Builders of presses, weir gates and adjustable machine tables need to push and pull a heavy guided load slowly and leave it exactly where it stops. They want a geared screw jack that sits on top of a frame and works downwards through it. A motor or handwheel may be coupled on either side without a rebuild.

The load has its own guides, but they must not have to resist twisting from the jack. The jack works in dusty workshops, is greased by gun and never lifts people. The installer fits limit switches and guards the moving parts below the frame.

The frame is up to 20 mm thick and through-bolted with M16 bolts and 30 mm washers, at 126 x 176 mm. The lifting axis lies midway across the 126 mm and 59 mm from one bolt row. The frame's opening there is 70 mm across. The load takes four M12 bolts at 88 x 56 mm, centred on the axis. Couplings have 19 mm bores, 40 mm long, for 6 x 6 mm keys.

The maker is a small machinery builder with general machining, gear cutting, sheet work and welding. It can buy castings, forgings, mouldings, heat treatment, coatings and standard components.

| Need | Target or limit |
|---|---|
| Yearly volume | 300 |
| Load, pushing and pulling | 50 kN |
| Working stroke | 130 mm, plus overtravel |
| Travel per input turn | 0.25 to 0.35 mm |
| Input torque to start full load | 25 N·m at most |
| Speed at full load, 550 W motor | 90 mm/min at least |
| Duty, housing temperature | 20%, below 80 °C |
| Drive off | load stays put, no brake |
| Width over shaft ends, depth | 260 mm, 240 mm |
| Height above frame's mounting face | 320 mm |
| Load's mounting face below that face, retracted | 60 mm |
| Mass | 22 kg |

The designer's answer:

**A screw that disappears when retracted**

The jack has to carry 50 kN both ways, and I give it 150 mm between hard stops. That leaves 10 mm of overtravel at each end of the 130 mm stroke.

The first choice is which part travels. A turning screw with a travelling nut is simple, but the screw hangs below the frame all the time. With 130 mm of stroke it can't stay within 60 mm. So the screw travels without turning, a nut turns inside the housing, and the tail rises into a closed tube above.

A ball screw would save input torque but runs back under load and needs a brake. I take a trapezoidal thread. Tr30x6 in a 60 mm nut with two 8 mm key slots in the screw gives about 1,920 mm² of contact, or 26 N/mm² at 50 kN. I want less than 20 on greased bronze. Tr40x7 has 3.3 mm of flank contact on a 36.5 mm mean diameter. Counting half of each 4.2 mm end chamfer leaves 8 turns, and the slots take 14%, so 50 kN gives 19 N/mm².

Its lead angle is atan(7 / (π x 36.5)) = 3.5°. It holds as long as thread friction stays above about 0.06.

The screw is C45. Its smallest section in tension is the 24 mm relief at the foot: 50,000 / 452 = 111 N/mm². Pushing, the load passes through a shoulder between 27 and 31.8 mm diameter, at 225 N/mm² on the S355 load plate. Fully extended, screw and load plate stand out 184 mm below the lower guide. As a free-ended column of that length with the slots cut, the screw has an elastic buckling load of about 560 kN, so stress governs.

**Turning the nut**

At friction 0.12 the screw needs 50 kN x 18.25 mm x tan(3.5° + 7.1°) = 170 N·m. At 0.15 it needs 200 N·m, and I size the gear and guides for that. A 3:1 bevel pair would then ask for 67 N·m at the input, so I use a worm gear. It also gives a through shaft with an end on each side.

One worm start and 24 teeth feed 7 / 24 = 0.29 mm per input turn. Module 3.75 makes the wheel's pitch diameter 90 mm. With a 28 mm worm the centre distance is 59 mm. The worm's lead angle is 7.6°, too steep to rely on for holding, so the lifting screw does that alone.

The wheel and nut are one piece of CuAl10 bronze, so no joint has to pass the 200 N·m. A thrust ball bearing, 60 x 85 x 17, sits on each side. The mesh pushes the wheel sideways with about 4.7 kN. A journal under the wheel takes this in the housing's 50 mm bore, over 10 mm of length: 9.5 N/mm².

The worm is 42CrMo4, nitrided, on two 32005 taper roller bearings, which also take its 4.4 kN thrust. The shaft is rated at 25.5 N·m.

**Keeping the load from twisting**

The same 200 N·m tries to turn the screw. One key at about 15 mm radius would shove the screw sideways with 13 kN. Two opposed keys cancel that. They are part of a 41 mm long bronze bush in the cover, at about 25 N/mm² on their sides. The bush's square head sits in a pocket of the cover. A 6 mm dowel passes the torque on to the housing: 200 / 0.0565 = 3.5 kN, or 125 N/mm² in shear.

A second bronze bush guides the screw at the base. A collar on the tail meets the key bush at full extension. The load plate's boss meets the lower bush when retracted.

**One casting, opened from the top**

Milled from solid, the housing would start as a 158 x 214 x 105 mm block, 28 kg in steel, and its 108 mm wheel chamber is wider than the 100 mm mouth. At 300 a year I cast it in ductile iron around one core. That asks for 1° of draft, 4 mm fillets and 2.5 mm of machining stock. The bearing seats are bored in line.

Pushing load tries to lift the cover. Six M6 class 12.9 screws carry 8.3 kN each against 15 kN preload. M8 screws on the same 113 mm circle would leave only 2.5 mm of iron beside the bore. The reaction also lifts the base. The bolt row nearer the axis takes 117/176 of it, 16.6 kN a bolt.

The throated wheel can't drop past a worm standing in mesh. The worm needs to move back 8.25 mm, and the 56 mm worm room allows 10.25 mm.

The cover and bearing caps are turned from C45. Steel shims under them are ground to the measured gap, so both bearing pairs can be set without tight depth tolerances in the casting. The load plate is milled from S355. It is 90 mm deep with 13 mm corner radii, and so passes the M16 washers with 3 mm to spare. The protection tube is 65 x 3 mm stock, stitch-welded to a laser-cut flange. A laser-cut disc closes its top.

Bearings, lip seals, keys, dowel, screws, washers, rivets and grease nipples are bought. One nipple feeds the gears, the other the keys and lifting thread.

**Putting it together**

The tube assembly is welded and painted first. The bushes go into housing and cover, the seals into the caps, and the thrust bearings' shaft washers onto the wheel. The lower housing washer is laid in its seat and the bare worm passed in from the side. With the worm held back the wheel goes in, then the worm comes into mesh and gets its bearings, shims and caps. The upper washer, dowel and shim follow, and the screw is threaded in. The cover slides down the screw's slots and is bolted on. The stop collar and tube follow, then the load plate with its set screws, the shaft keys, nipples and nameplate. Last, the jack is greased and run through its stroke.

**Against the brief**

- Volume, 300 a year: the processes suit it, except the wheel's teeth. Milling them on five axes makes the wheel take an estimated 2.7 hours. Not costed. Before release, a hob of the worm's form must replace it.
- Load: screw, nut and cover screws hold 50 kN both ways by calculation. Bending of the 14 mm cast base at its bolts isn't shown and must be worked out. Tooth contact, estimated at 450 N/mm², is to be tested.
- Stroke: met, 150 mm between stops.
- Travel per turn: met, 0.29 mm.
- Starting torque: estimated 21 N·m, to be tested. Poorly greased it may reach 26 N·m and miss. The manual therefore has both nipples greased every 8 hours of running, which is a 40-hour week at 20% duty. Before release, the test must show that this keeps it within 25 N·m, or set a shorter interval.
- Speed: allowing 16 N·m running, 550 W gives 328 rpm and 96 mm/min before a reducer's loss, which must stay under 6%. To be tested.
- Duty and temperature: about 94 W of heat at 20% duty; the temperature it gives must be worked out, then tested.
- Dust: missed below the frame. The lower bush has no wiper, so the bare thread carries dust into the nut; a bellows must be added, as a wiper would miss the grooves of a thread that slides through without turning.
- Holding: met by lead angle, 3.5° against 7.1° at normal greased friction; vibration is to be tested.
- Width and depth: met, 230 and 214 mm.
- Height above the mounting face: met, 283 mm.
- Retracted depth: met, 48 mm at the stop and 58 mm with 10 mm of overtravel left.
- Mass: met, 18.5 kg.
- No twisting of the load's guides: open. The keys' 0.1 mm play lets the screw turn about 0.3° at each reversal, so tighter guides would take the torque first. The buyer must say what turn they allow, or the keys need a closer fit.
- Frame, load and coupling interfaces: met, with 126 x 176 mm base holes, a 58 mm flange in the 70 mm opening, 88 x 56 mm load holes and 19 x 40 mm shaft ends with 6 mm keys.

The main weakness is a blocked jack. Well greased, it can push an estimated 80 kN at 25.5 N·m. That puts 361 N/mm² on the load plate's shoulder, past the yield of S355, so the installer's limit switches and a load limit are essential. The brief leaves the load limit out, so the manual calls for a load cell that stops the motor, or warns whoever turns the handwheel, at 60 kN. The shoulder then bears 270 N/mm². The buyer hasn't yet agreed to fit the cell; without it the shoulder must be made larger. A torque limit can't replace the cell, as a stiff start may need the same 25 N·m. The free shaft end can drive a second jack only while both torques together stay within 25.5 N·m. The bronze thread wears, so it needs regular grease, and the whole wheel is replaced when play grows too large. Worn through, it would drop the load, so the manual sets the limit at a quarter of the pitch, 1.75 mm, measured at the load plate at every service.

design.py (build123d, millimetres) builds the pieces and their assembly, and ends with product, the parts list, where each made piece names the folder of its shop programs. Its other words: bodies: what moves as one, the first standing still; joins: how the copies of a body hold; joints: a tree, each at 0 in the pose drawn; stops: copies that meet at the end of a range; couples: gears, screws, belts and cables; order: each copy with the way it comes from, and how far; show: about six seconds of the product at work; stands: false if it is held, hung or bolted down; mounted: what a wall, door or bench holds; carries: the load of its use; yearly: how many are made in a year; spec: the ratings, loads, sizes and flows of such a product.

FILE: design.py
"""Worm gear screw jack, 50 kN: inverted, keyed translating screw Tr40x7, 24:1, stroke 150."""
from math import atan2, cos, degrees, hypot, pi, radians, sin, sqrt, tan

from build123d import *


RATED_LOAD, STROKE, EXTENDED = 50000, 150, 2

# Heights above the load plate's face
Z_BASE, Z_WORM, Z_RIM, Z_TOP = 50, 105, 155, 333

# Worm gear: single start, right hand, throated wheel
MODULE, TEETH, PRESSURE_ANGLE, BACKLASH, WORM_PITCH_D = 3.75, 24, 20, 0.25, 28
WHEEL_PITCH_D, WORM_LEAD, TIP_CLEARANCE = MODULE * TEETH, pi * MODULE, 0.2 * MODULE
CENTRES = (WHEEL_PITCH_D + WORM_PITCH_D) / 2
WORM_D, WORM_ROOT_D = WORM_PITCH_D + 2 * MODULE, WORM_PITCH_D - 2 * (MODULE + TIP_CLEARANCE)
WORM_L, WORM_ROOT_W, WORM_CHAMFER = 40, 2.6, 2
WHEEL_D, WHEEL_FACE, THROAT_R = 99, 24, WORM_PITCH_D / 2 - MODULE
WHEEL_TOP, WHEEL_STEP, WHEEL_FOOT, JOURNAL_PLAY = 20, -28, -40, 0.08

# Lifting thread: ISO 2904 Tr40x7, 7H/7e, right hand
TR_D, TR_LEAD, TR_ANGLE = 40, 7, 30
SCREW_D, SCREW_ROOT_D, SCREW_ROOT_W = TR_D - 0.2, 32, 2.4
NUT_BORE, NUT_ROOT_D, NUT_ROOT_W, NUT_CHAMFER = 33.2, 41, 2.35, 4.2

# Thrust bearing ISO 104 51112, taper roller bearing ISO 355 32005, lip seal DIN 3760
THRUST_BORE, THRUST_D, THRUST_H, THRUST_WASHER = 60, 85, 17, 5
JOURNAL_D, TAPER_D, TAPER_W, CUP_W = 25, 47, 15, 11.5
RACE_SMALL_D, RACE_LARGE_D = 37.5, 43
SEAL_BORE, SEAL_D, SEAL_W = 22, 35, 7
SEAT_PRESS, KEY_PRESS, END_PLAY, WHEEL_HUB_D = 0.015, 0.02, 0.05, THRUST_BORE + 0.02

# Tapped holes: thread, pitch, thread depth, drill depth
M5_IRON, M5_STEEL, M6_IRON, M16_STEEL = (5, 0.8, 11, 15), (5, 0.8, 9, 13), (6, 1, 13, 17), (16, 2, 28, 35)

# Clearances, edge chamfers and centre holes
M5_CLEAR, M6_CLEAR, SPIGOT_PLAY, EDGE, EDGE_BREAK, CENTRE_DEPTH = 5.5, 6.6, 0.05, 1, 0.5, 4

# Housing, parted at x = 0
HOUSING_D, DRAFT, CAST_FILLET, CAST_EDGE, STOCK = 128, 1, 4, 2, 2.5
BASE_W, BASE_FRONT, BASE_T, BASE_CORNER = 158, -78, 14, 8
BASE_HOLE_D, BASE_HOLE_X, BASE_HOLE_INSET = 18, 63, 19  # clearance for M16
BASE_REAR = 136
BASE_HOLES = [(x, y) for y in (BASE_FRONT + BASE_HOLE_INSET, BASE_REAR - BASE_HOLE_INSET) for x in (-BASE_HOLE_X, BASE_HOLE_X)]
BARREL_D, BARREL_END, BARREL_FILLET, WEB_W, WEB_FILLET = 78, 62, 3, 56, 6
FACED_FROM_Y, FACED_FROM_Z = 15, 67.5  # the barrel's ends are milled from here outward
CHAMBER_D, WORM_ROOM_D, WORM_ROOM_L, RIM_BORE, SEAT_DEPTH, CORE_PRINT = 108, 56, 92, 100, 6, 35
Z_LOWER_SEAT = Z_WORM - WHEEL_FACE / 2 - THRUST_H
Z_UPPER_SEAT = Z_WORM + WHEEL_FACE / 2 + THRUST_H + END_PLAY

# DIN 71412 nipples with taper threads: one feeds the gears, the other the keys, the screw and the nut
NIPPLE_THREAD, NIPPLE_PITCH, NIPPLE_L, NIPPLE_SEAT_D = 6, 1, 5.5, 14
NIPPLE_Y = CENTRES + BARREL_D / 2 - 1.5
FEED_D, FEED_ANGLE, FEED_SLOPE, FEED_SUNK, FEED_PORT = 3, 105, 10, 5.5, (NIPPLE_THREAD, NIPPLE_PITCH, 7, 10)

# Cover; its screws carry the full pushing load, and are tightened to 18 Nm
COVER_D, COVER_T, COVER_PCD, COVER_SCREWS, COVER_TURN = 126, 12, 113, 6, 15
# Each shim, here and under the caps, is ground to the gap measured at assembly; these are the mean thicknesses
COVER_SHIM_D, COVER_SHIM_T, SHIM_PLAY = 123, 1, 0.5
LOCK_WASHER_T, SAFETY_WASHER_T = 1.8, 0.6
Z_COVER = Z_RIM + COVER_SHIM_T + COVER_T
COVER_SEAT = Z_COVER - Z_UPPER_SEAT

# ISO 8734 dowel in a radial slot, which passes the keys' torque from cover to housing
DOWEL_D, DOWEL_L, DOWEL_REAMED, DOWEL_SUNK = 6, 20, 5.97, 9
DOWEL_DRILL, DOWEL_DRILLED, DOWEL_SLOT_W, DOWEL_FLOAT = 5.8, 11, 6.1, 1

# Protection tube, stitch-welded to its flange between the screws
TUBE_WALL, TUBE_CAP_T, WELD_PLAY = 3, 2, 0.3
TUBE_D, TUBE_L = 65, Z_TOP - TUBE_CAP_T - Z_COVER
FLANGE_D, FLANGE_T, FLANGE_PCD, FLANGE_SCREWS, DIAGONAL = 90, 6, 79, 4, 45
BEAD_LEG, BEAD_ARC, BEAD_RIPPLES = 4.5, 40, 7

# Bearing caps
CAP_D, CAP_T, CAP_SHIM_T = 72, 8.5, 0.5
CAP_SPIGOT, CAP_BORE, CAP_RECESS_D, CAP_RECESS, SEAL_FLOOR = 5.5, 24, 40, 2.5, 5
CAP_PCD, CAP_SCREWS, CAP_CBORE_D, CAP_CBORE = 58, 4, 10, 5.8
X_CAP = BARREL_END + CAP_SHIM_T
X_SHOULDER = X_CAP - CAP_SPIGOT - TAPER_W

# Worm shaft: ends 19 for DIN 6885 keys 6 x 6; their k6 is drawn and ground as the nominal size
SHAFT_L, SHAFT_END_D, SHAFT_END_L = 230, 19, 40
COLLAR_D, NECK_D, NECK_TO, NECK_FILLET = 30, 18.8, 38, 2
KEY_W, KEY_L, KEYSEAT, KEY_X = 6, 32, 3.5, 95

# Guide bush; the wheel's journal runs above it in the same bore, and shuts the gear case
BUSH_D, BUSH_PRESS, BUSH_L, BUSH_FLANGE_D, BUSH_FLANGE_T = 50, 0.08, 14, 58, 14

# Key bush: the upper guide, with two opposed keys in its bore; its square head sits in a pocket of the cover
KEY_BUSH_D, KEY_BUSH_L, KEY_BUSH_SUNK = 56, 41, 1
HEAD_W, HEAD_T, HEAD_CORNER, HEAD_PLAY = 58, 7, 16, 0.1
SLOT_W, SLOT_FLOOR, SLOT_PLAY, KEY_FRONT = 8, 10.5, 0.1, 10.8
GROOVE_D, GROOVE_W, GROOVE_Z = 53, 4, -11
Z_KEY_BUSH = Z_COVER - KEY_BUSH_SUNK

# Load plate, with clearance holes for M12
PLATE_W, PLATE_T, PLATE_CORNER, PLATE_HOLE_D, PLATE_HOLE_INSET = 122, 15, 13, 14, 17
PLATE_DEPTH = 90  # it passes clear of the M16 nuts under a frame up to 20 thick
PLATE_HOLES_X, PLATE_HOLES_Y = PLATE_W - 2 * PLATE_HOLE_INSET, PLATE_DEPTH - 2 * PLATE_HOLE_INSET
BOSS_D, BOSS_H, BOSS_SET_Z, BOSS_SET_THREAD, BOSS_SET_L = 52, Z_BASE - BUSH_FLANGE_T - EXTENDED, 24, 8, 12

# The screw's foot (ISO 261 M27x2) with flats for the set screws, and the stop collar on its tail (ISO 10642 M16x35)
FOOT_D, FOOT_PITCH, FOOT_L, FOOT_RELIEF_D, FOOT_RELIEF, FOOT_CHAMFER, FLATS_L = 27, 2, 33, 24, 4, 1.5, 15
STOP_D, STOP_T, STOP_HOLE_D, STOP_SINK_D = 54, 11, 17.5, 34
STOP_SCREW_D, STOP_SCREW_L, STOP_HEAD_D = 16, 35, 33.6
SCREW_L = Z_KEY_BUSH + STROKE - EXTENDED - BOSS_H
SCREW_CHAMFER, FLATS_W = 4, FOOT_RELIEF_D + 0.2  # the chamfers go below the thread's root
SCREW_PHASE = (Z_WORM - BOSS_H + TR_LEAD / 2) % TR_LEAD
SLOT_START = Z_KEY_BUSH - KEY_BUSH_L - BOSS_H - SLOT_W / 2 - EXTENDED - 2

# Nameplate and its ISO 8746 drive rivets
LABEL_Z, LABEL_H, LABEL_ARC, LABEL_T, LABEL_HOLE_D, RIVET_ARC = 96, 36, 68, 0.5, 2.8, 62
RIVET_D, RIVET_L, RIVET_HOLE_L = 2.5, 6, 7.5
RIVET_ANGLES = [-90 - RIVET_ARC / 2, -90 + RIVET_ARC / 2]

# Flat rings: outside, bore, thickness, bolt circle, holes, hole
COVER_SHIM = COVER_SHIM_D, RIM_BORE + SHIM_PLAY, COVER_SHIM_T, COVER_PCD, COVER_SCREWS, M6_CLEAR
CAP_SHIM = CAP_D, TAPER_D + SHIM_PLAY, CAP_SHIM_T, CAP_PCD, CAP_SCREWS, M5_CLEAR
FLANGE = FLANGE_D, TUBE_D + WELD_PLAY, FLANGE_T, FLANGE_PCD, FLANGE_SCREWS, M5_CLEAR

# Places
WORM_FRAME = Pos(0, CENTRES, Z_WORM) * Plane.YZ.location
SHAFT_ENDS = [WORM_FRAME, WORM_FRAME * Rot(X=180)]
NIPPLE_PLACE = Pos(0, NIPPLE_Y, Z_WORM) * Rot(X=-90)
FEED_PLACE = Rot(Z=FEED_ANGLE) * Pos(COVER_D / 2, 0, -FEED_SUNK) * Rot(Y=90 - FEED_SLOPE)
FEED_NIPPLE = Pos(Z=Z_COVER) * FEED_PLACE * Pos(Z=0.7)
DOWEL_PLACE = Pos(Y=COVER_PCD / 2)
LABEL_PLACE = Pos(Z=LABEL_Z)
RIVET_PLACES = [Rot(Z=angle) * Pos(X=HOUSING_D / 2 + LABEL_T) * Rot(Y=90) for angle in RIVET_ANGLES]

ON_FLOOR = (Align.CENTER, Align.CENTER, Align.MIN)
HANGING = (Align.CENTER, Align.CENTER, Align.MAX)


def polar(radius, angle):
    return radius * cos(radians(angle)), radius * sin(radians(angle))


def turned(outline):
    """A solid of revolution about z from (diameter, z) corners."""
    with BuildPart() as body:
        with BuildSketch(Plane.XZ):
            with BuildLine():
                Polyline([(d / 2, z) for d, z in outline], close=True)
            make_face()
        revolve(axis=Axis.Z)
    return body.part


def both_ends(half):
    return half + [(d, -z) for d, z in reversed(half)]


def centre_hole(face):
    return [(0, face - CENTRE_DEPTH), (2 * CENTRE_DEPTH * tan(radians(30)), face)]


def tapped_hole(thread, pitch, thread_depth, drill_depth):
    """What drill and tap take away under z = 0."""
    core = thread - pitch
    return turned([(0, 0), (thread, 0), (thread, -thread_depth), (core, -thread_depth), (core, -drill_depth), (0, -drill_depth - 0.18 * core)])


def thread_groove(root_d, mouth_d, root_width, angle, lead):
    """One right-hand turn of a trapezoidal groove that starts on +x at z = 0."""
    mouth_width = root_width + abs(mouth_d - root_d) * tan(radians(angle / 2))
    with BuildPart() as groove:
        with BuildLine() as path:
            Helix(lead, lead, root_d / 2)
        with BuildSketch(Plane.XZ):
            with BuildLine():
                Polyline((root_d / 2, -root_width / 2), (mouth_d / 2, -mouth_width / 2),
                         (mouth_d / 2, mouth_width / 2), (root_d / 2, root_width / 2), close=True)
            make_face()
        sweep(path=path.line, is_frenet=True)
    return groove.part


def housing_casting():
    """The outside of the casting, with stock under the base, on the rim and on the barrel's ends."""
    with BuildPart() as casting:
        with BuildSketch(Plane.YZ) as barrel:
            with Locations((CENTRES, Z_WORM)):
                Circle(BARREL_D / 2)
                Rectangle(WEB_W, Z_WORM - Z_BASE, align=(Align.CENTER, Align.MAX))
            fillet(barrel.vertices().group_by(Axis.Y)[1], WEB_FILLET)
        extrude(amount=BARREL_END + STOCK, taper=DRAFT)
        fillet(casting.faces().sort_by(Axis.X)[-1].edges().sort_by(Axis.Z)[1:], CAST_EDGE)
        with Locations((0, 0, Z_BASE)):
            Cylinder(HOUSING_D / 2, Z_RIM + 2 * STOCK - Z_BASE, align=ON_FLOOR, rotation=(0, 0, 180))
        split(bisect_by=Plane.YZ)
        split(bisect_by=Plane.XY.offset(Z_BASE + 5))
        split(bisect_by=Plane.XY.offset(Z_RIM + STOCK + 1).rotated((0, DRAFT, 0)), keep=Keep.BOTTOM)
        drum = casting.faces().filter_by(GeomType.CYLINDER).sort_by(SortBy.AREA)[-1]
        fillet([e for e in drum.edges() if e.center().X > 1 and Z_BASE + BASE_T < e.center().Z < Z_RIM - 1], BARREL_FILLET)
        with BuildPart() as base:
            with BuildSketch(Plane.YZ):
                with Locations((BASE_FRONT, Z_BASE + BASE_T)):
                    Rectangle(BASE_REAR - BASE_FRONT, BASE_T + STOCK + 1, align=(Align.MIN, Align.MAX))
            extrude(amount=BASE_W / 2, taper=DRAFT)
            fillet(base.edges().filter_by(Axis.Z).group_by(Axis.X)[-1], BASE_CORNER)
            fillet(base.faces().sort_by(Axis.Z)[-1].edges().sort_by(Axis.X)[1:], CAST_EDGE)
        fillet([e for e in casting.edges(Select.NEW) if e.center().X > 1], CAST_FILLET)
        mirror(about=Plane.YZ)
    return casting.part


def housing_core():
    """The sand core of the wheel chamber and the worm barrel, with its four prints."""
    foot, seat, mouth = (d - 2 * STOCK for d in (BUSH_D, THRUST_D, RIM_BORE))
    floor, roof = Z_LOWER_SEAT + SEAT_DEPTH, Z_UPPER_SEAT - SEAT_DEPTH
    journal, room = TAPER_D - 2 * STOCK, WORM_ROOM_L / 2
    end, narrowing = BARREL_END + CORE_PRINT, 2 * tan(radians(DRAFT))
    with BuildPart() as core:
        add(turned([(0, Z_BASE - CORE_PRINT), (foot, Z_BASE - CORE_PRINT), (foot, Z_LOWER_SEAT + STOCK),
                    (seat - 4, Z_LOWER_SEAT + STOCK), (seat, floor), (CHAMBER_D, floor), (CHAMBER_D, roof - 4),
                    (mouth, roof + 2), (mouth, Z_RIM + CORE_PRINT), (0, Z_RIM + CORE_PRINT)]), rotation=(0, 0, -90))
        fillet([e for e in core.edges().filter_by(GeomType.CIRCLE) if e.radius > RIM_BORE / 2], CAST_FILLET)
        fillet([e for e in core.edges().filter_by(GeomType.CIRCLE) if e.radius > foot / 2 + 1 and e.arc_center.Z < floor - 1], CAST_FILLET)
        half = [(WORM_ROOM_D, room - 6), (journal, room), (journal - (end - room) * narrowing, end), (0, end)]
        with Locations(WORM_FRAME):
            add(turned(both_ends(half)))
    return core.part


def make_housing():
    with BuildPart() as housing:
        add(housing_casting())
        split(bisect_by=Plane.XY.offset(Z_RIM), keep=Keep.BOTTOM)
        chamfer(housing.faces().sort_by(Axis.Z)[-1].edges(), EDGE)
        split(bisect_by=Plane.XY.offset(Z_BASE))
        add(housing_core(), mode=Mode.SUBTRACT)
        with Locations((0, 0, Z_RIM)):
            for d, floor in ((RIM_BORE, Z_WORM), (THRUST_D, Z_LOWER_SEAT), (BUSH_D, Z_BASE)):
                Cylinder(d / 2, Z_RIM - floor, align=HANGING, mode=Mode.SUBTRACT)
            with PolarLocations(COVER_PCD / 2, COVER_SCREWS, COVER_TURN):
                add(tapped_hole(*M6_IRON), mode=Mode.SUBTRACT)
            with Locations(DOWEL_PLACE):
                CounterBoreHole(DOWEL_DRILL / 2, DOWEL_REAMED / 2, DOWEL_SUNK, DOWEL_DRILLED)
        with Locations([(x, y, Z_BASE) for x, y in BASE_HOLES]):
            Cylinder(BASE_HOLE_D / 2, BASE_T + 1, align=ON_FLOOR, mode=Mode.SUBTRACT)
        chamfer(housing.edges(Select.LAST).sort_by(Axis.Z)[-len(BASE_HOLES):], EDGE_BREAK)
        chamfer(housing.faces().sort_by(Axis.Z)[0].edges(), EDGE_BREAK)
        for side in (1, -1):
            with BuildSketch(Plane.YZ.offset(side * BARREL_END)):
                with Locations((FACED_FROM_Y, FACED_FROM_Z)):
                    Rectangle(2 * BARREL_D, 2 * BARREL_D, align=Align.MIN)
            extrude(amount=side * BASE_W / 2, mode=Mode.SUBTRACT)
            faced = housing.faces().sort_by_distance((side * BARREL_END, CENTRES + CAP_PCD / 2, Z_WORM))[0]
            ledge = housing.edges().sort_by_distance((side * (BARREL_END + STOCK), CENTRES, FACED_FROM_Z))[0]
            chamfer([ledge, *faced.outer_wire().edges().sort_by(Axis.Z)[1:]], EDGE_BREAK)
        with Locations(WORM_FRAME):
            Cylinder(TAPER_D / 2, BASE_W, mode=Mode.SUBTRACT)
        with Locations([end * Pos(Z=BARREL_END) for end in SHAFT_ENDS]):
            with PolarLocations(CAP_PCD / 2, CAP_SCREWS, DIAGONAL):
                add(tapped_hole(*M5_IRON), mode=Mode.SUBTRACT)
        with Locations(NIPPLE_PLACE):
            Cylinder(NIPPLE_SEAT_D / 2, STOCK, align=ON_FLOOR, mode=Mode.SUBTRACT)
            Cylinder(NIPPLE_THREAD / 2, NIPPLE_Y - CENTRES, align=HANGING, mode=Mode.SUBTRACT)
        with Locations([LABEL_PLACE * place for place in RIVET_PLACES]):
            Cylinder(RIVET_D / 2, RIVET_HOLE_L, align=HANGING, mode=Mode.SUBTRACT)
    return housing.part


def make_cover():
    """Its top face lies at z = 0."""
    with BuildPart() as cover:
        Cylinder(COVER_D / 2, COVER_T, align=HANGING)
        chamfer(cover.edges().filter_by(GeomType.CIRCLE), EDGE)
        Cylinder((RIM_BORE - SPIGOT_PLAY) / 2, COVER_SEAT + SEAT_DEPTH, align=HANGING)
        chamfer(cover.edges().sort_by(Axis.Z)[0], EDGE)
        with Locations((0, 0, -COVER_SEAT)):
            Cylinder(THRUST_D / 2, SEAT_DEPTH, align=HANGING, mode=Mode.SUBTRACT)
        Hole(KEY_BUSH_D / 2)
        with BuildSketch():
            RectangleRounded(HEAD_W + HEAD_PLAY, HEAD_W + HEAD_PLAY, HEAD_CORNER - EDGE)
        extrude(amount=-HEAD_T - KEY_BUSH_SUNK, mode=Mode.SUBTRACT)
        with PolarLocations(COVER_PCD / 2, COVER_SCREWS, COVER_TURN):
            Hole(M6_CLEAR / 2)
        with BuildSketch(DOWEL_PLACE):
            SlotCenterToCenter(DOWEL_FLOAT, DOWEL_SLOT_W, rotation=90)
        extrude(amount=-COVER_T, mode=Mode.SUBTRACT)
        with PolarLocations(FLANGE_PCD / 2, FLANGE_SCREWS):
            add(tapped_hole(*M5_STEEL), mode=Mode.SUBTRACT)
        with Locations(FEED_PLACE):
            Cylinder(NIPPLE_THREAD / 2, 2 * EDGE, mode=Mode.SUBTRACT)
            add(tapped_hole(*FEED_PORT), mode=Mode.SUBTRACT)
            Cylinder(FEED_D / 2, COVER_D / 2, align=HANGING, mode=Mode.SUBTRACT)
    return cover.part


def bolted_ring(outside, bore, thickness, circle, count, hole):
    with BuildPart() as ring:
        with BuildSketch():
            Circle(outside / 2)
            Circle(bore / 2, mode=Mode.SUBTRACT)
            with PolarLocations(circle / 2, count):
                Circle(hole / 2, mode=Mode.SUBTRACT)
        extrude(amount=thickness)
    return ring.part


def make_cover_shim():
    with BuildPart() as shim:
        add(bolted_ring(*COVER_SHIM), rotation=(0, 0, COVER_TURN))
        with Locations(DOWEL_PLACE):
            Hole(M6_CLEAR / 2)
    return shim.part


def make_cap_shim():
    return bolted_ring(*CAP_SHIM)


def make_tube_flange():
    return bolted_ring(*FLANGE)


def make_tube():
    with BuildPart() as tube:
        Cylinder(TUBE_D / 2, TUBE_L, align=ON_FLOOR)
        Hole(TUBE_D / 2 - TUBE_WALL)
    return tube.part


def make_tube_cap():
    with BuildPart() as cap:
        Cylinder(TUBE_D / 2, TUBE_CAP_T, align=ON_FLOOR)
    return cap.part


def make_weld_bead():
    """One stitch of filler wire in the corner of tube and flange, on +x."""
    with BuildPart() as bead:
        with PolarLocations(TUBE_D / 2, BEAD_RIPPLES, -BEAD_ARC / 2, BEAD_ARC, endpoint=True):
            Sphere(BEAD_LEG, rotation=(0, 0, 180))
        Cylinder(TUBE_D / 2, 4 * BEAD_LEG, rotation=(0, 0, 180), mode=Mode.SUBTRACT)
        split(bisect_by=Plane.XY)
    return bead.part


def make_bearing_cap():
    """The flange stands on z = 0; the spigot below it bears on the bearing's cup."""
    with BuildPart() as cap:
        Cylinder(CAP_D / 2, CAP_T, align=ON_FLOOR)
        chamfer(cap.edges().sort_by(Axis.Z)[0], EDGE_BREAK)
        Cylinder((TAPER_D - SPIGOT_PLAY) / 2, CAP_SPIGOT, align=HANGING)
        chamfer(cap.edges().sort_by(Axis.Z)[0], EDGE / 2)
        Hole(CAP_BORE / 2)
        with Locations((0, 0, SEAL_FLOOR)):
            Cylinder(SEAL_D / 2, SEAL_FLOOR + CAP_SPIGOT, align=HANGING, mode=Mode.SUBTRACT)
        chamfer(cap.edges().group_by(Axis.Z)[-1], EDGE / 2)
        with Locations((0, 0, -CAP_SPIGOT)):
            Cylinder(CAP_RECESS_D / 2, CAP_RECESS, align=ON_FLOOR, mode=Mode.SUBTRACT)
        chamfer(cap.edges(Select.LAST).filter_by(GeomType.CIRCLE).sort_by(SortBy.RADIUS)[0], EDGE / 2)
        with Locations((0, 0, CAP_T)), PolarLocations(CAP_PCD / 2, CAP_SCREWS):
            CounterBoreHole(M5_CLEAR / 2, CAP_CBORE_D / 2, CAP_CBORE)
        chamfer(cap.edges(Select.LAST).group_by(Axis.Z)[-1], EDGE_BREAK)
    return cap.part


def make_worm_shaft():
    """Along z about its middle, keyseats on +x."""
    # The flanks are cut to size, nitrided without a quench and polished, in place of thread grinding
    half = centre_hole(SHAFT_L / 2) + shaft_outline() + [
        (COLLAR_D, NECK_TO), (NECK_D, NECK_TO), (NECK_D, WORM_L / 2), (WORM_D - 2 * WORM_CHAMFER, WORM_L / 2), (WORM_D, WORM_L / 2 - WORM_CHAMFER)]
    with BuildPart() as shaft:
        add(turned(both_ends(half)))
        fillet([e for e in shaft.edges().filter_by(GeomType.CIRCLE) if abs(e.radius - NECK_D / 2) < 0.01], NECK_FILLET)
        groove = thread_groove(WORM_ROOT_D, WORM_D + 1, WORM_ROOT_W, 2 * PRESSURE_ANGLE, WORM_LEAD)
        for turn in range(-2, 3):
            with Locations((0, 0, (turn - 0.5) * WORM_LEAD)):
                add(groove, mode=Mode.SUBTRACT)
        with BuildSketch(Plane.YZ.offset(SHAFT_END_D / 2 - KEYSEAT)):
            with Locations((0, KEY_X), (0, -KEY_X)):
                SlotOverall(KEY_L, KEY_W - KEY_PRESS, rotation=90)
        extrude(amount=KEY_W, mode=Mode.SUBTRACT)
    return shaft.part


def shaft_outline(stock=0):
    """(diameter, z) over the shaft end, the seal's track and the bearing's seat, with grinding stock on the diameter."""
    end, step, seat = SHAFT_L / 2, SHAFT_L / 2 - SHAFT_END_L, X_SHOULDER + TAPER_W
    stub, track, journal = SHAFT_END_D + stock, SEAL_BORE + stock, JOURNAL_D + SEAT_PRESS + stock
    return [(SHAFT_END_D - 2 * EDGE, end), (stub, end - EDGE - stock / 2), (stub, step), (SEAL_BORE - EDGE, step), (track, step - EDGE - stock),
            (track, seat + EDGE), (JOURNAL_D - EDGE, seat + EDGE), (journal, seat - stock), (journal, X_SHOULDER), (COLLAR_D, X_SHOULDER)]


def tooth_flank(z, side):
    """Points of a wheel flank and its root fillet at height z, as the worm's profile generates them; the gap lies on +x."""
    worm, wheel, tip, pressure = WORM_PITCH_D / 2, WHEEL_PITCH_D / 2, WORM_D / 2, radians(PRESSURE_ANGLE)
    rise, corner, start = WORM_LEAD / (2 * pi), TIP_CLEARANCE / (1 - sin(pressure)), hypot(WORM_ROOT_D / 2, z)
    radii = [start + (tip - start) * k / 6 for k in range(7)]
    profile = [(r, WORM_LEAD / 4 + BACKLASH / 2 - (r - worm) * tan(pressure), pressure) for r in radii]
    land = profile[-1][1]
    profile += [(tip + corner * (sin(a) - sin(pressure)), land + corner * (cos(a) - cos(pressure)), a) for a in map(radians, (35, 60, 90))]
    points = []
    for r, half, angle in profile:
        reach = sqrt(r * r - z * z)
        depth, along = reach - worm, side * half + rise * atan2(z, reach)
        contact = depth / (side * tan(angle) * reach / r + rise * z / r ** 2)
        turn = atan2(contact, wheel - depth) - (contact - along) / wheel
        points.append((*polar(hypot(contact, wheel - depth), degrees(turn)), z))
    return points[:len(radii)], points[len(radii) - 1:]


def tooth_gap():
    sections = []
    for k in range(-4, 5):
        (left, left_root), (right, right_root) = (tooth_flank((WHEEL_FACE + EDGE) * k / 8, side) for side in (1, -1))
        curves = left, left_root, [left_root[-1], right_root[-1]], right_root[::-1], right[::-1], [right[0], left[0]]
        sections.append(Wire([Edge.make_spline(points, parameters=list(range(len(points)))) for points in curves]))
    return Solid.make_loft(sections)


def make_worm_wheel():
    """Its bore is the nut, its foot the journal that takes the mesh's side force."""
    with BuildPart() as wheel:
        Cylinder(WHEEL_D / 2, WHEEL_FACE)
        Torus(CENTRES, THROAT_R, mode=Mode.SUBTRACT)
        with PolarLocations(0, TEETH, 180 / TEETH):
            add(tooth_gap(), mode=Mode.SUBTRACT)
        journal, mouth = BUSH_D - JOURNAL_PLAY, NUT_BORE + 2 * NUT_CHAMFER
        add(turned([(0, WHEEL_TOP), (WHEEL_HUB_D - 2 * EDGE, WHEEL_TOP), (WHEEL_HUB_D, WHEEL_TOP - EDGE),
                    (WHEEL_HUB_D, WHEEL_STEP + EDGE), (WHEEL_HUB_D - 2 * EDGE, WHEEL_STEP), (journal, WHEEL_STEP),
                    (journal, WHEEL_FOOT + EDGE), (journal - 2 * EDGE, WHEEL_FOOT), (0, WHEEL_FOOT)]))
        add(turned([(0, WHEEL_TOP), (mouth, WHEEL_TOP), (NUT_BORE, WHEEL_TOP - NUT_CHAMFER), (NUT_BORE, WHEEL_FOOT + NUT_CHAMFER),
                    (mouth, WHEEL_FOOT), (0, WHEEL_FOOT)]), rotation=(0, 0, 90), mode=Mode.SUBTRACT)
        groove = thread_groove(NUT_ROOT_D, NUT_BORE - 1, NUT_ROOT_W, TR_ANGLE, TR_LEAD)
        for turn in range(WHEEL_FOOT // TR_LEAD, WHEEL_TOP // TR_LEAD + 2):
            with Locations((0, 0, turn * TR_LEAD)):
                add(groove, mode=Mode.SUBTRACT)
    return wheel.part


def make_lifting_screw():
    """The trapezoidal thread runs from z = 0 up; key slots and flats lie on +x and -x, timed to the seated load plate."""
    with BuildPart() as screw:
        Cylinder(SCREW_D / 2, SCREW_L, align=ON_FLOOR, rotation=(0, 0, 90))
        chamfer(screw.edges().filter_by(GeomType.CIRCLE), SCREW_CHAMFER)
        groove = thread_groove(SCREW_ROOT_D, SCREW_D + 1, SCREW_ROOT_W, TR_ANGLE, TR_LEAD)
        for turn in range(-2, int(SCREW_L / TR_LEAD) + 1):
            with Locations((0, 0, SCREW_PHASE + turn * TR_LEAD)):
                add(groove, mode=Mode.SUBTRACT)
        add(turned([(0, -FOOT_L), (FOOT_D - 2 * FOOT_CHAMFER, -FOOT_L), (FOOT_D, FOOT_CHAMFER - FOOT_L),
                    (FOOT_D, -FOOT_RELIEF), (FOOT_RELIEF_D, -FOOT_RELIEF), (FOOT_RELIEF_D, 0), (0, 0)]))
        for side in (1, -1):
            with BuildSketch(Plane.YZ.offset(side * SLOT_FLOOR)):
                with Locations((0, SCREW_L)):
                    SlotOverall(2 * (SCREW_L - SLOT_START), SLOT_W, rotation=90)
            with BuildSketch(Plane.YZ.offset(side * FLATS_W / 2)):
                Rectangle(FOOT_D, FLATS_L, align=(Align.CENTER, Align.MAX))
            extrude(amount=side * TR_D / 2, mode=Mode.SUBTRACT)
        with Locations((0, 0, SCREW_L)):
            add(tapped_hole(*M16_STEEL), mode=Mode.SUBTRACT)
    return screw.part


def key_bore():
    with BuildSketch() as bore:
        Circle(TR_D / 2)
        with PolarLocations(KEY_FRONT, 2):
            Rectangle(TR_D, SLOT_W - SLOT_PLAY, align=(Align.MIN, Align.CENTER), mode=Mode.SUBTRACT)
    return bore.sketch


def make_key_bush():
    """It hangs under z = 0, its keys on +x and -x; a groove leads grease to both sides of them."""
    with BuildPart() as bush:
        Cylinder((KEY_BUSH_D + BUSH_PRESS) / 2, KEY_BUSH_L, align=HANGING)
        chamfer(bush.edges().sort_by(Axis.Z)[0], EDGE)
        with BuildSketch():
            RectangleRounded(HEAD_W, HEAD_W, HEAD_CORNER)
        extrude(amount=-HEAD_T)
        extrude(key_bore(), amount=-KEY_BUSH_L, mode=Mode.SUBTRACT)
        with BuildSketch(Plane.XY.offset(GROOVE_Z)):
            Circle(HEAD_W / 2)
            Circle(GROOVE_D / 2, mode=Mode.SUBTRACT)
        extrude(amount=GROOVE_W / 2, both=True, mode=Mode.SUBTRACT)
        with Locations(Plane.XZ.location * Pos(Y=GROOVE_Z)):
            Hole(FEED_D / 2)
    return bush.part


def make_stop_collar():
    with BuildPart() as collar:
        Cylinder(STOP_D / 2, STOP_T, align=ON_FLOOR)
        chamfer(collar.edges().filter_by(GeomType.CIRCLE), EDGE)
        with Locations((0, 0, STOP_T)):
            CounterSinkHole(STOP_HOLE_D / 2, STOP_SINK_D / 2, counter_sink_angle=90)
    return collar.part


def make_guide_bush():
    """The flange hangs under z = 0."""
    with BuildPart() as bush:
        Cylinder((BUSH_D + BUSH_PRESS) / 2, BUSH_L, align=ON_FLOOR)
        Cylinder(BUSH_FLANGE_D / 2, BUSH_FLANGE_T, align=HANGING)
        Hole(TR_D / 2)
        ends = bush.edges().group_by(Axis.Z)
        chamfer(ends[0] + ends[-1], EDGE)
    return bush.part


def make_load_plate():
    with BuildPart() as plate:
        with BuildSketch():
            RectangleRounded(PLATE_W, PLATE_DEPTH, PLATE_CORNER)
        extrude(amount=PLATE_T)
        chamfer(plate.edges().filter_by(Plane.XY), EDGE)
        Cylinder(BOSS_D / 2, BOSS_H, align=ON_FLOOR)
        chamfer(plate.edges().sort_by(Axis.Z)[-1], EDGE)
        Hole(FOOT_D / 2)
        with GridLocations(PLATE_HOLES_X, PLATE_HOLES_Y, 2, 2):
            Hole(PLATE_HOLE_D / 2)
        with Locations(Plane.YZ.location * Pos(Y=BOSS_SET_Z)):
            Hole(BOSS_SET_THREAD / 2)
    return plate.part


def make_nameplate():
    """Rolled to the housing's radius about z, facing -y."""
    with BuildPart() as label:
        with BuildSketch(Plane.XZ.rotated((0, 0, -90 - LABEL_ARC / 2))):
            with Locations((HOUSING_D / 2, 0)):
                Rectangle(LABEL_T, LABEL_H, align=(Align.MIN, Align.CENTER))
        revolve(axis=Axis.Z, revolution_arc=LABEL_ARC)
        with Locations(RIVET_PLACES):
            Hole(LABEL_HOLE_D / 2, RIVET_L)
    return label.part


# Bought parts; balls, rollers and the nipple's check valve are left undrawn

def socket_screw(d, length, head_d, key):
    with BuildPart() as screw:
        Cylinder(head_d / 2, d, align=ON_FLOOR)
        Cylinder(d / 2, length, align=HANGING)
        ends = screw.edges().sort_by(Axis.Z)
        chamfer([ends[0], ends[-1]], d / 10)
        with BuildSketch(Plane.XY.offset(d)):
            RegularPolygon(key / 2, 6, major_radius=False)
        extrude(amount=-0.55 * d, mode=Mode.SUBTRACT)
    return screw.part


def set_screw(d, length):
    with BuildPart() as screw:
        Cylinder(d / 2, length, align=HANGING)
        chamfer(screw.edges().sort_by(Axis.Z)[0], 0.6)
        with BuildSketch():
            RegularPolygon(d / 4, 6, major_radius=False)
        extrude(amount=-d / 2, mode=Mode.SUBTRACT)
    return screw.part


def make_stop_screw():
    with BuildPart() as screw:
        add(turned([(0, 0), (STOP_HEAD_D, 0), (STOP_SCREW_D, (STOP_SCREW_D - STOP_HEAD_D) / 2), (STOP_SCREW_D, -STOP_SCREW_L), (0, -STOP_SCREW_L)]))
        chamfer(screw.edges().sort_by(Axis.Z)[0], STOP_SCREW_D / 10)
        with BuildSketch():
            RegularPolygon(5, 6, major_radius=False)
        extrude(amount=-5, mode=Mode.SUBTRACT)
    return screw.part


def lock_washer(bore, outside, thickness):
    # Pressed flat, without its cams or serrations
    return turned([(bore, 0), (outside, 0), (outside, thickness), (bore, thickness)])


def make_dowel():
    with BuildPart() as dowel:
        Cylinder(DOWEL_D / 2, DOWEL_L, align=ON_FLOOR)
        chamfer(dowel.edges().filter_by(GeomType.CIRCLE), EDGE / 2)
    return dowel.part


def make_thrust_ring():
    """The thrust bearing's housing washer."""
    return turned([(THRUST_BORE + 2, 0), (THRUST_D - 2 * EDGE, 0), (THRUST_D, EDGE), (THRUST_D, THRUST_WASHER), (THRUST_BORE + 2, THRUST_WASHER)])


def make_thrust_bearing():
    """Its shaft washer, with the caged balls as a plain ring."""
    inner, outer, under = THRUST_BORE + 5, THRUST_D - 5, THRUST_H - THRUST_WASHER
    return turned([(inner, THRUST_WASHER), (outer, THRUST_WASHER), (outer, under), (THRUST_D, under),
                   (THRUST_D, THRUST_H), (THRUST_BORE + 2 * EDGE, THRUST_H), (THRUST_BORE, THRUST_H - EDGE), (THRUST_BORE, under), (inner, under)])


def make_bearing_cone():
    return turned([(JOURNAL_D, EDGE), (JOURNAL_D + 2 * EDGE, 0), (COLLAR_D + 6, 0), (RACE_LARGE_D - 0.1, TAPER_W - CUP_W),
                   (RACE_SMALL_D - 0.1, TAPER_W), (JOURNAL_D, TAPER_W)])


def make_bearing_cup():
    return turned([(RACE_LARGE_D, TAPER_W - CUP_W), (TAPER_D, TAPER_W - CUP_W), (TAPER_D, TAPER_W), (RACE_SMALL_D, TAPER_W)])


def make_shaft_seal():
    return turned([(SEAL_BORE + 2, 0), (SEAL_D - 1, 0), (SEAL_D, -0.5), (SEAL_D, -SEAL_W), (SEAL_D - 4, -SEAL_W), (SEAL_D - 4, -2),
                   (SEAL_BORE + 5, -2), (SEAL_BORE + 4, 1 - SEAL_W), (SEAL_BORE, 1 - SEAL_W), (SEAL_BORE, 2.5 - SEAL_W)])


def make_shaft_key():
    with BuildPart() as key:
        with BuildSketch(Plane.YZ):
            SlotOverall(KEY_L, KEY_W, rotation=90)
        extrude(amount=KEY_W)
    return key.part


def make_grease_nipple():
    with BuildPart() as nipple:
        add(turned([(0, -NIPPLE_L), (NIPPLE_THREAD, -NIPPLE_L), (NIPPLE_THREAD, 2), (4.5, 5), (4.5, 6), (6.5, 7.5), (6.5, 8.5), (4, 10), (0, 10)]))
        with BuildSketch():
            RegularPolygon(3.5, 6, major_radius=False)
        extrude(amount=3)
        Hole(1)
    return nipple.part


def make_drive_rivet():
    with BuildPart() as rivet:
        Cylinder(0.9 * RIVET_D, 1.5, align=ON_FLOOR)
        fillet(rivet.edges().sort_by(Axis.Z)[-1], 1.3)
        Cylinder(RIVET_D / 2, RIVET_L, align=HANGING)
    return rivet.part


if __name__ == "__main__":
    on_cover = Pos(Z=Z_COVER)
    on_tail = Pos(Z=BOSS_H + SCREW_L)
    thrust_seats = [Pos(Z=Z_LOWER_SEAT), Pos(Z=Z_UPPER_SEAT - END_PLAY) * Rot(X=180)]
    cover_holes = [on_cover * hole for hole in PolarLocations(COVER_PCD / 2, COVER_SCREWS, COVER_TURN)]
    caps = [end * Pos(Z=X_CAP) * Rot(Z=DIAGONAL) for end in SHAFT_ENDS]
    m5, m6, boss_set = socket_screw(5, 12, 8.5, 4), socket_screw(6, 25, 10, 5), set_screw(BOSS_SET_THREAD, BOSS_SET_L)
    cap_holes = [cap * Pos(Z=CAP_T - CAP_CBORE) * hole for cap in caps for hole in PolarLocations(CAP_PCD / 2, CAP_SCREWS)]
    flange_holes = [Pos(Z=Z_COVER + FLANGE_T) * hole for hole in PolarLocations(FLANGE_PCD / 2, FLANGE_SCREWS)]
    m5_washer, m6_washer = lock_washer(5.3, 9, SAFETY_WASHER_T), lock_washer(6.5, 10.8, LOCK_WASHER_T)
    assembly = Compound(children=[
        Location() * make_housing(),  # Housing-1
        Pos(Z=Z_BASE) * make_guide_bush(),  # Guide bush-1
        *[seat * make_thrust_ring() for seat in thrust_seats],  # Thrust bearing ring
        *[seat * make_thrust_bearing() for seat in thrust_seats],  # Thrust bearing
        Pos(Z=Z_WORM) * make_worm_wheel(),  # Worm wheel-1
        WORM_FRAME * make_worm_shaft(),  # Worm shaft-1
        *[end * Pos(Z=X_SHOULDER) * make_bearing_cone() for end in SHAFT_ENDS],  # Bearing cone
        *[end * Pos(Z=X_SHOULDER) * make_bearing_cup() for end in SHAFT_ENDS],  # Bearing cup
        *[cap * Pos(Z=-CAP_SHIM_T) * make_cap_shim() for cap in caps],  # Cap shim
        *[cap * make_bearing_cap() for cap in caps],  # Bearing cap
        *[cap * Pos(Z=SEAL_FLOOR) * make_shaft_seal() for cap in caps],  # Shaft seal
        *[hole * m5_washer for hole in cap_holes],  # Cap washer
        *[hole * Pos(Z=SAFETY_WASHER_T) * m5 for hole in cap_holes],  # Cap screw
        *[end * Pos(SHAFT_END_D / 2 - KEYSEAT, 0, KEY_X) * make_shaft_key() for end in SHAFT_ENDS],  # Shaft key
        Pos(Z=BOSS_H) * make_lifting_screw(),  # Lifting screw-1
        Pos(Z=Z_RIM - DOWEL_SUNK) * DOWEL_PLACE * make_dowel(),  # Dowel-1
        Pos(Z=Z_RIM) * make_cover_shim(),  # Cover shim-1
        on_cover * make_cover(),  # Cover-1
        *[hole * m6_washer for hole in cover_holes],  # Lock washer
        *[hole * Pos(Z=LOCK_WASHER_T) * m6 for hole in cover_holes],  # Cover screw
        Pos(Z=Z_KEY_BUSH) * make_key_bush(),  # Key bush-1
        on_tail * make_stop_collar(),  # Stop collar-1
        on_tail * Pos(Z=STOP_T - (STOP_SINK_D - STOP_HEAD_D) / 2) * make_stop_screw(),  # Stop screw-1
        Pos(Z=Z_COVER) * make_tube_flange(),  # Tube flange-1
        Pos(Z=Z_COVER) * make_tube(),  # Protection tube-1
        Pos(Z=Z_TOP - TUBE_CAP_T) * make_tube_cap(),  # Tube cap-1
        *[on_cover * Pos(Z=FLANGE_T) * turn * make_weld_bead() for turn in PolarLocations(0, FLANGE_SCREWS, DIAGONAL)],  # Weld bead
        *[hole * m5_washer for hole in flange_holes],  # Flange washer
        *[hole * Pos(Z=SAFETY_WASHER_T) * m5 for hole in flange_holes],  # Flange screw
        Location() * make_load_plate(),  # Load plate-1
        *[Rot(Z=a) * Pos(FLATS_W / 2 + BOSS_SET_L, 0, BOSS_SET_Z) * Rot(Y=90) * boss_set for a in (0, 180)],  # Plate set screw
        *[place * make_grease_nipple() for place in (NIPPLE_PLACE, FEED_NIPPLE)],  # Grease nipple
        LABEL_PLACE * make_nameplate(),  # Nameplate-1
        *[LABEL_PLACE * place * make_drive_rivet() for place in RIVET_PLACES],  # Drive rivet
    ])


def copies(name, last, first=1):
    return [f"{name}-{n}" for n in range(first, last + 1)]


def put(names, way, travel, **more):
    return {"put": [names] if isinstance(names, str) else names, "from": way, "travel": travel, **more}


def barrel_end_steps(n, way):
    return [put([f"Bearing cone-{n}", f"Bearing cup-{n}"], way, 80), put(f"Cap shim-{n}", way, 60),
            {"group": f"cap {n}", "steps": [{"put": [f"Bearing cap-{n}"]}, put(f"Shaft seal-{n}", [-v for v in way], 15)]},
            put(f"@cap {n}", way, 65),
            *[put(copies(name, n * CAP_SCREWS, (n - 1) * CAP_SCREWS + 1), way, 25) for name in ("Cap washer", "Cap screw")]]


UP, DOWN, FRONT, REAR, RIGHT, LEFT = [0, 0, 1], [0, 0, -1], [0, -1, 0], [0, 1, 0], [1, 0, 0], [-1, 0, 0]
WORM_AT = [0, CENTRES, Z_WORM]
LIFT_RANGE = [-EXTENDED, STROKE - EXTENDED]
INPUT_RANGE = [lift / TR_LEAD * TEETH * 360 for lift in LIFT_RANGE]
THRUST_BEARING, TAPER_BEARING = "thrust ball bearing 51112, 60 x 85 x 17", "taper roller bearing 32005, 25 x 47 x 15"
SAFETY_WASHER = {"bought": "serrated safety washer S5, 5.3 x 9 x 0.6", "material": "spring steel", "finish": "blackened steel"}

product = {
    "name": "Worm gear screw jack 50 kN",
    "yearly": 300,
    "pieces": {
        "Housing": {"folder": "housing", "material": "ductile iron", "finish": "#0f52a8 paint"},
        "Cover": {"folder": "cover", "material": "steel C45", "finish": "blackened steel"},
        "Cover shim": {"folder": "cover_shim", "material": "steel DC01", "finish": "blackened steel"},
        "Tube flange": {"folder": "tube_flange", "material": "mild steel S235", "finish": "black paint"},
        "Protection tube": {"folder": "tube", "material": "mild steel S235", "finish": "black paint"},
        "Tube cap": {"folder": "tube_cap", "material": "mild steel S235", "finish": "black paint"},
        "Bearing cap": {"folder": "bearing_cap", "material": "steel C45", "finish": "blackened steel"},
        "Cap shim": {"folder": "cap_shim", "material": "steel DC01", "finish": "blackened steel"},
        "Worm shaft": {"folder": "worm_shaft", "material": "alloy steel 42CrMo4", "finish": "steel"},
        "Worm wheel": {"folder": "worm_wheel", "material": "bronze CuAl10", "finish": "bronze"},
        "Lifting screw": {"folder": "lifting_screw", "material": "steel C45", "finish": "steel", "threads": [
            {"male": True, "d": FOOT_D, "pitch": FOOT_PITCH, "from": [0, 0, -FOOT_RELIEF], "to": [0, 0, -FOOT_L]},
            {"male": False, "d": STOP_SCREW_D, "pitch": M16_STEEL[1], "from": [0, 0, SCREW_L], "to": [0, 0, SCREW_L - M16_STEEL[2]]}]},
        "Key bush": {"folder": "key_bush", "material": "bronze CuAl10", "finish": "bronze"},
        "Stop collar": {"folder": "stop_collar", "material": "alloy steel 42CrMo4", "finish": "blackened steel"},
        "Guide bush": {"folder": "guide_bush", "material": "bronze CuAl10", "finish": "bronze"},
        "Load plate": {"folder": "load_plate", "material": "structural steel S355", "finish": "blackened steel", "threads": [
            {"male": False, "d": FOOT_D, "pitch": FOOT_PITCH, "from": [0, 0, 0], "to": [0, 0, BOSS_H]}]},
        "Nameplate": {"folder": "nameplate", "material": "aluminium 5052-H32", "finish": "aluminium"},
        "Thrust bearing ring": {"bought": THRUST_BEARING, "material": "bearing steel 100Cr6", "finish": "steel", "grams": 100},
        "Thrust bearing": {"bought": THRUST_BEARING, "material": "bearing steel 100Cr6", "finish": "steel", "grams": 170},
        "Bearing cup": {"bought": TAPER_BEARING, "material": "bearing steel 100Cr6", "finish": "steel", "grams": 45},
        "Bearing cone": {"bought": TAPER_BEARING, "material": "bearing steel 100Cr6", "finish": "steel", "grams": 70},
        "Shaft seal": {"bought": "radial lip seal DIN 3760 A 22 x 35 x 7 NBR", "material": "rubber NBR", "finish": "black rubber", "grams": 8},
        "Shaft key": {"bought": "parallel key DIN 6885 A 6 x 6 x 32", "material": "steel C45", "finish": "steel"},
        "Cover screw": {"bought": "ISO4762 M6x25 class 12.9", "finish": "blackened steel"},
        "Lock washer": {"bought": "hardened wedge-lock washer DIN 25201, 6.5 x 10.8 x 1.8", "material": "spring steel", "finish": "blackened steel"},
        "Cap washer": SAFETY_WASHER,
        "Flange washer": SAFETY_WASHER,
        "Cap screw": {"bought": "ISO4762 M5x12", "finish": "blackened steel"},
        "Flange screw": {"bought": "ISO4762 M5x12", "finish": "blackened steel"},
        "Stop screw": {"bought": "ISO10642 M16x35 class 10.9", "finish": "blackened steel"},  # with thread-locking compound
        "Dowel": {"bought": "hardened dowel pin ISO 8734 6 m6 x 20", "material": "bearing steel 100Cr6", "finish": "steel"},
        "Plate set screw": {"bought": "ISO4026 M8x12", "finish": "blackened steel"},
        "Grease nipple": {"bought": "grease nipple DIN 71412 A M6x1", "material": "steel", "finish": "zinc steel", "threads": [
            {"male": True, "d": NIPPLE_THREAD, "pitch": NIPPLE_PITCH, "from": [0, 0, 0], "to": [0, 0, -NIPPLE_L]}]},
        "Weld bead": {"bought": "MAG filler wire ISO 14341 G3Si1, as laid", "material": "mild steel S235", "finish": "black paint"},
        "Drive rivet": {"bought": "round head grooved pin ISO 8746 2.5 x 6", "material": "steel", "finish": "zinc steel"},
    },
    "bodies": {
        "frame": ["Housing-1"],
        "worm": ["Worm shaft-1", *copies("Bearing cone", 2), *copies("Shaft key", 2)],
        "wheel": ["Worm wheel-1", *copies("Thrust bearing", 2)],
        "ram": ["Lifting screw-1", "Stop collar-1", "Stop screw-1", "Load plate-1", *copies("Plate set screw", 2)],
    },
    "joins": [
        ["Protection tube-1", "Tube flange-1", "weld"],  # MAG fillet stitches
        *[[bead, "Tube flange-1", "weld"] for bead in copies("Weld bead", FLANGE_SCREWS)],
        ["Tube cap-1", "Protection tube-1", "weld"],  # laid on the tube's end, welded all round and dressed flush
        ["Guide bush-1", "Housing-1", "press"],
        ["Key bush-1", "Cover-1", "press"],
        ["Dowel-1", "Housing-1", "press"],  # driven down to its step
        # Seals and grooved rivets are sold oversize, and drawn as fitted
        *[[f"{name}-{n}", host.format(n), "press"] for n in (1, 2) for name, host in (
            ("Bearing cone", "Worm shaft-1"), ("Shaft key", "Worm shaft-1"), ("Thrust bearing", "Worm wheel-1"),
            ("Shaft seal", "Bearing cap-{}"), ("Drive rivet", "Housing-1"))],
    ],
    "joints": [
        {"name": "input", "type": "hinge", "on": "frame", "moves": "worm", "at": WORM_AT, "axis": RIGHT, "range": INPUT_RANGE},
        {"name": "wheel", "type": "hinge", "on": "frame", "moves": "wheel", "at": [0, 0, Z_WORM], "axis": UP},
        {"name": "lift", "type": "slide", "on": "frame", "moves": "ram", "at": [0, 0, Z_WORM], "axis": DOWN, "range": LIFT_RANGE},
    ],
    "couples": [
        {"follows": "wheel", "drive": "input", "ratio": 1 / TEETH, "between": ["Worm wheel-1", "Worm shaft-1"]},
        {"follows": "lift", "drive": "wheel", "ratio": TR_LEAD / 360, "between": ["Lifting screw-1", "Worm wheel-1"]},
    ],
    "stops": [  # backups to the installer's limit switches
        {"joint": "lift", "at": LIFT_RANGE[0], "between": ["Load plate-1", "Guide bush-1"]},
        {"joint": "lift", "at": LIFT_RANGE[1], "between": ["Stop collar-1", "Key bush-1"]},
    ],
    "order": [
        {"put": ["Housing-1"]},
        put("Guide bush-1", DOWN, 30),
        # The thrust bearings come apart: their shaft washers are pressed onto the bare wheel, their housing washers laid in loose
        {"group": "wheel", "steps": [{"put": ["Worm wheel-1"]}, put("Thrust bearing-1", DOWN, 40), put("Thrust bearing-2", UP, 20)]},
        put("Thrust bearing ring-1", UP, 90),
        put("Worm shaft-1", RIGHT, 200),
        # The worm, still without bearings, is pushed back while the throated wheel goes in
        put("@wheel", UP, 100, aside={"Worm shaft-1": [0, (WHEEL_D + WORM_D + EDGE) / 2 - CENTRES, 0]}),
        *barrel_end_steps(1, RIGHT),
        *barrel_end_steps(2, LEFT),
        put("Thrust bearing ring-2", UP, 40),
        put("Dowel-1", UP, 15),
        put("Cover shim-1", UP, 10),
        put("Lifting screw-1", UP, 165, lead=TR_LEAD, at=[0, 0, 0]),
        {"group": "cover", "steps": [{"put": ["Cover-1"]}, put("Key bush-1", UP, 45)]},
        put("@cover", UP, 200),
        put(copies("Lock washer", COVER_SCREWS), UP, 10),
        put(copies("Cover screw", COVER_SCREWS), UP, 30),
        put("Stop collar-1", UP, 15),
        put("Stop screw-1", UP, 40),
        {"group": "tube", "steps": [{"put": ["Tube flange-1"]}, put("Protection tube-1", UP, 10), put("Tube cap-1", UP, 10),
                                    put(copies("Weld bead", FLANGE_SCREWS), UP, 170)]},
        put("@tube", UP, 170),
        put(copies("Flange washer", FLANGE_SCREWS), UP, 170),
        put(copies("Flange screw", FLANGE_SCREWS), UP, 180),
        put("Load plate-1", DOWN, 40),
        put("Plate set screw-1", RIGHT, 50),
        put("Plate set screw-2", LEFT, 50),
        put(copies("Shaft key", 2), REAR, 10),
        put("Grease nipple-1", REAR, 15),
        put("Grease nipple-2", list(FEED_NIPPLE.z_axis.direction), 15),
        put("Nameplate-1", FRONT, 30),
        *[put(f"Drive rivet-{n}", [*polar(1, angle), 0], 10) for n, angle in enumerate(RIVET_ANGLES, 1)],
    ],
    "show": [
        {"move": {"input": 720}, "seconds": 1.5, "steady": True},
        {"move": {"input": INPUT_RANGE[1]}, "seconds": 2.5},
        {"move": {"input": 0}, "seconds": 2.5},
    ],
    "stands": False,
    "mounted": ["Housing-1"],  # bolted to a frame, with room under it for the stroke
    "carries": [{"on": ["Load plate-1"], "newtons": RATED_LOAD, "way": UP}],
    "spec": {
        "size": [SHAFT_L, BASE_REAR - BASE_FRONT, Z_TOP],
        "grams": 18500,
        "work": [{"drive": "input", "by": "motor", "out": "lift", "travel": STROKE, "newtons": RATED_LOAD, "rated": 25500}],
        "loads": [{"on": "Load plate-1", "newtons": RATED_LOAD, "way": DOWN}, {"joint": "input", "newton_metres": 25.5}],
        # A grease packing, topped up by gun and vented along the thread; nothing circulates
        "flows": [{"of": "grease", "bar": 1, "in": [0, NIPPLE_Y + 9, Z_WORM], "out": [0, CENTRES + WORM_D / 2 + 2, Z_WORM]},
                  {"of": "grease", "bar": 1, "in": list((FEED_NIPPLE * Pos(Z=9)).position), "out": [0, TR_D / 2 + 1, Z_KEY_BUSH + GROOVE_Z]}],
        "mates": [["Load plate-1", f"holes {PLATE_HOLES_X} x {PLATE_HOLES_Y}"],
                  ["Housing-1", f"holes {2 * BASE_HOLE_X} x {BASE_REAR - BASE_FRONT - 2 * BASE_HOLE_INSET}"],
                  *[["Worm shaft-1", f"keyed shaft {SHAFT_END_D}", [side * (SHAFT_L / 2 - SHAFT_END_L), CENTRES, Z_WORM], [side, 0, 0]]
                    for side in (1, -1)]],
    },
}
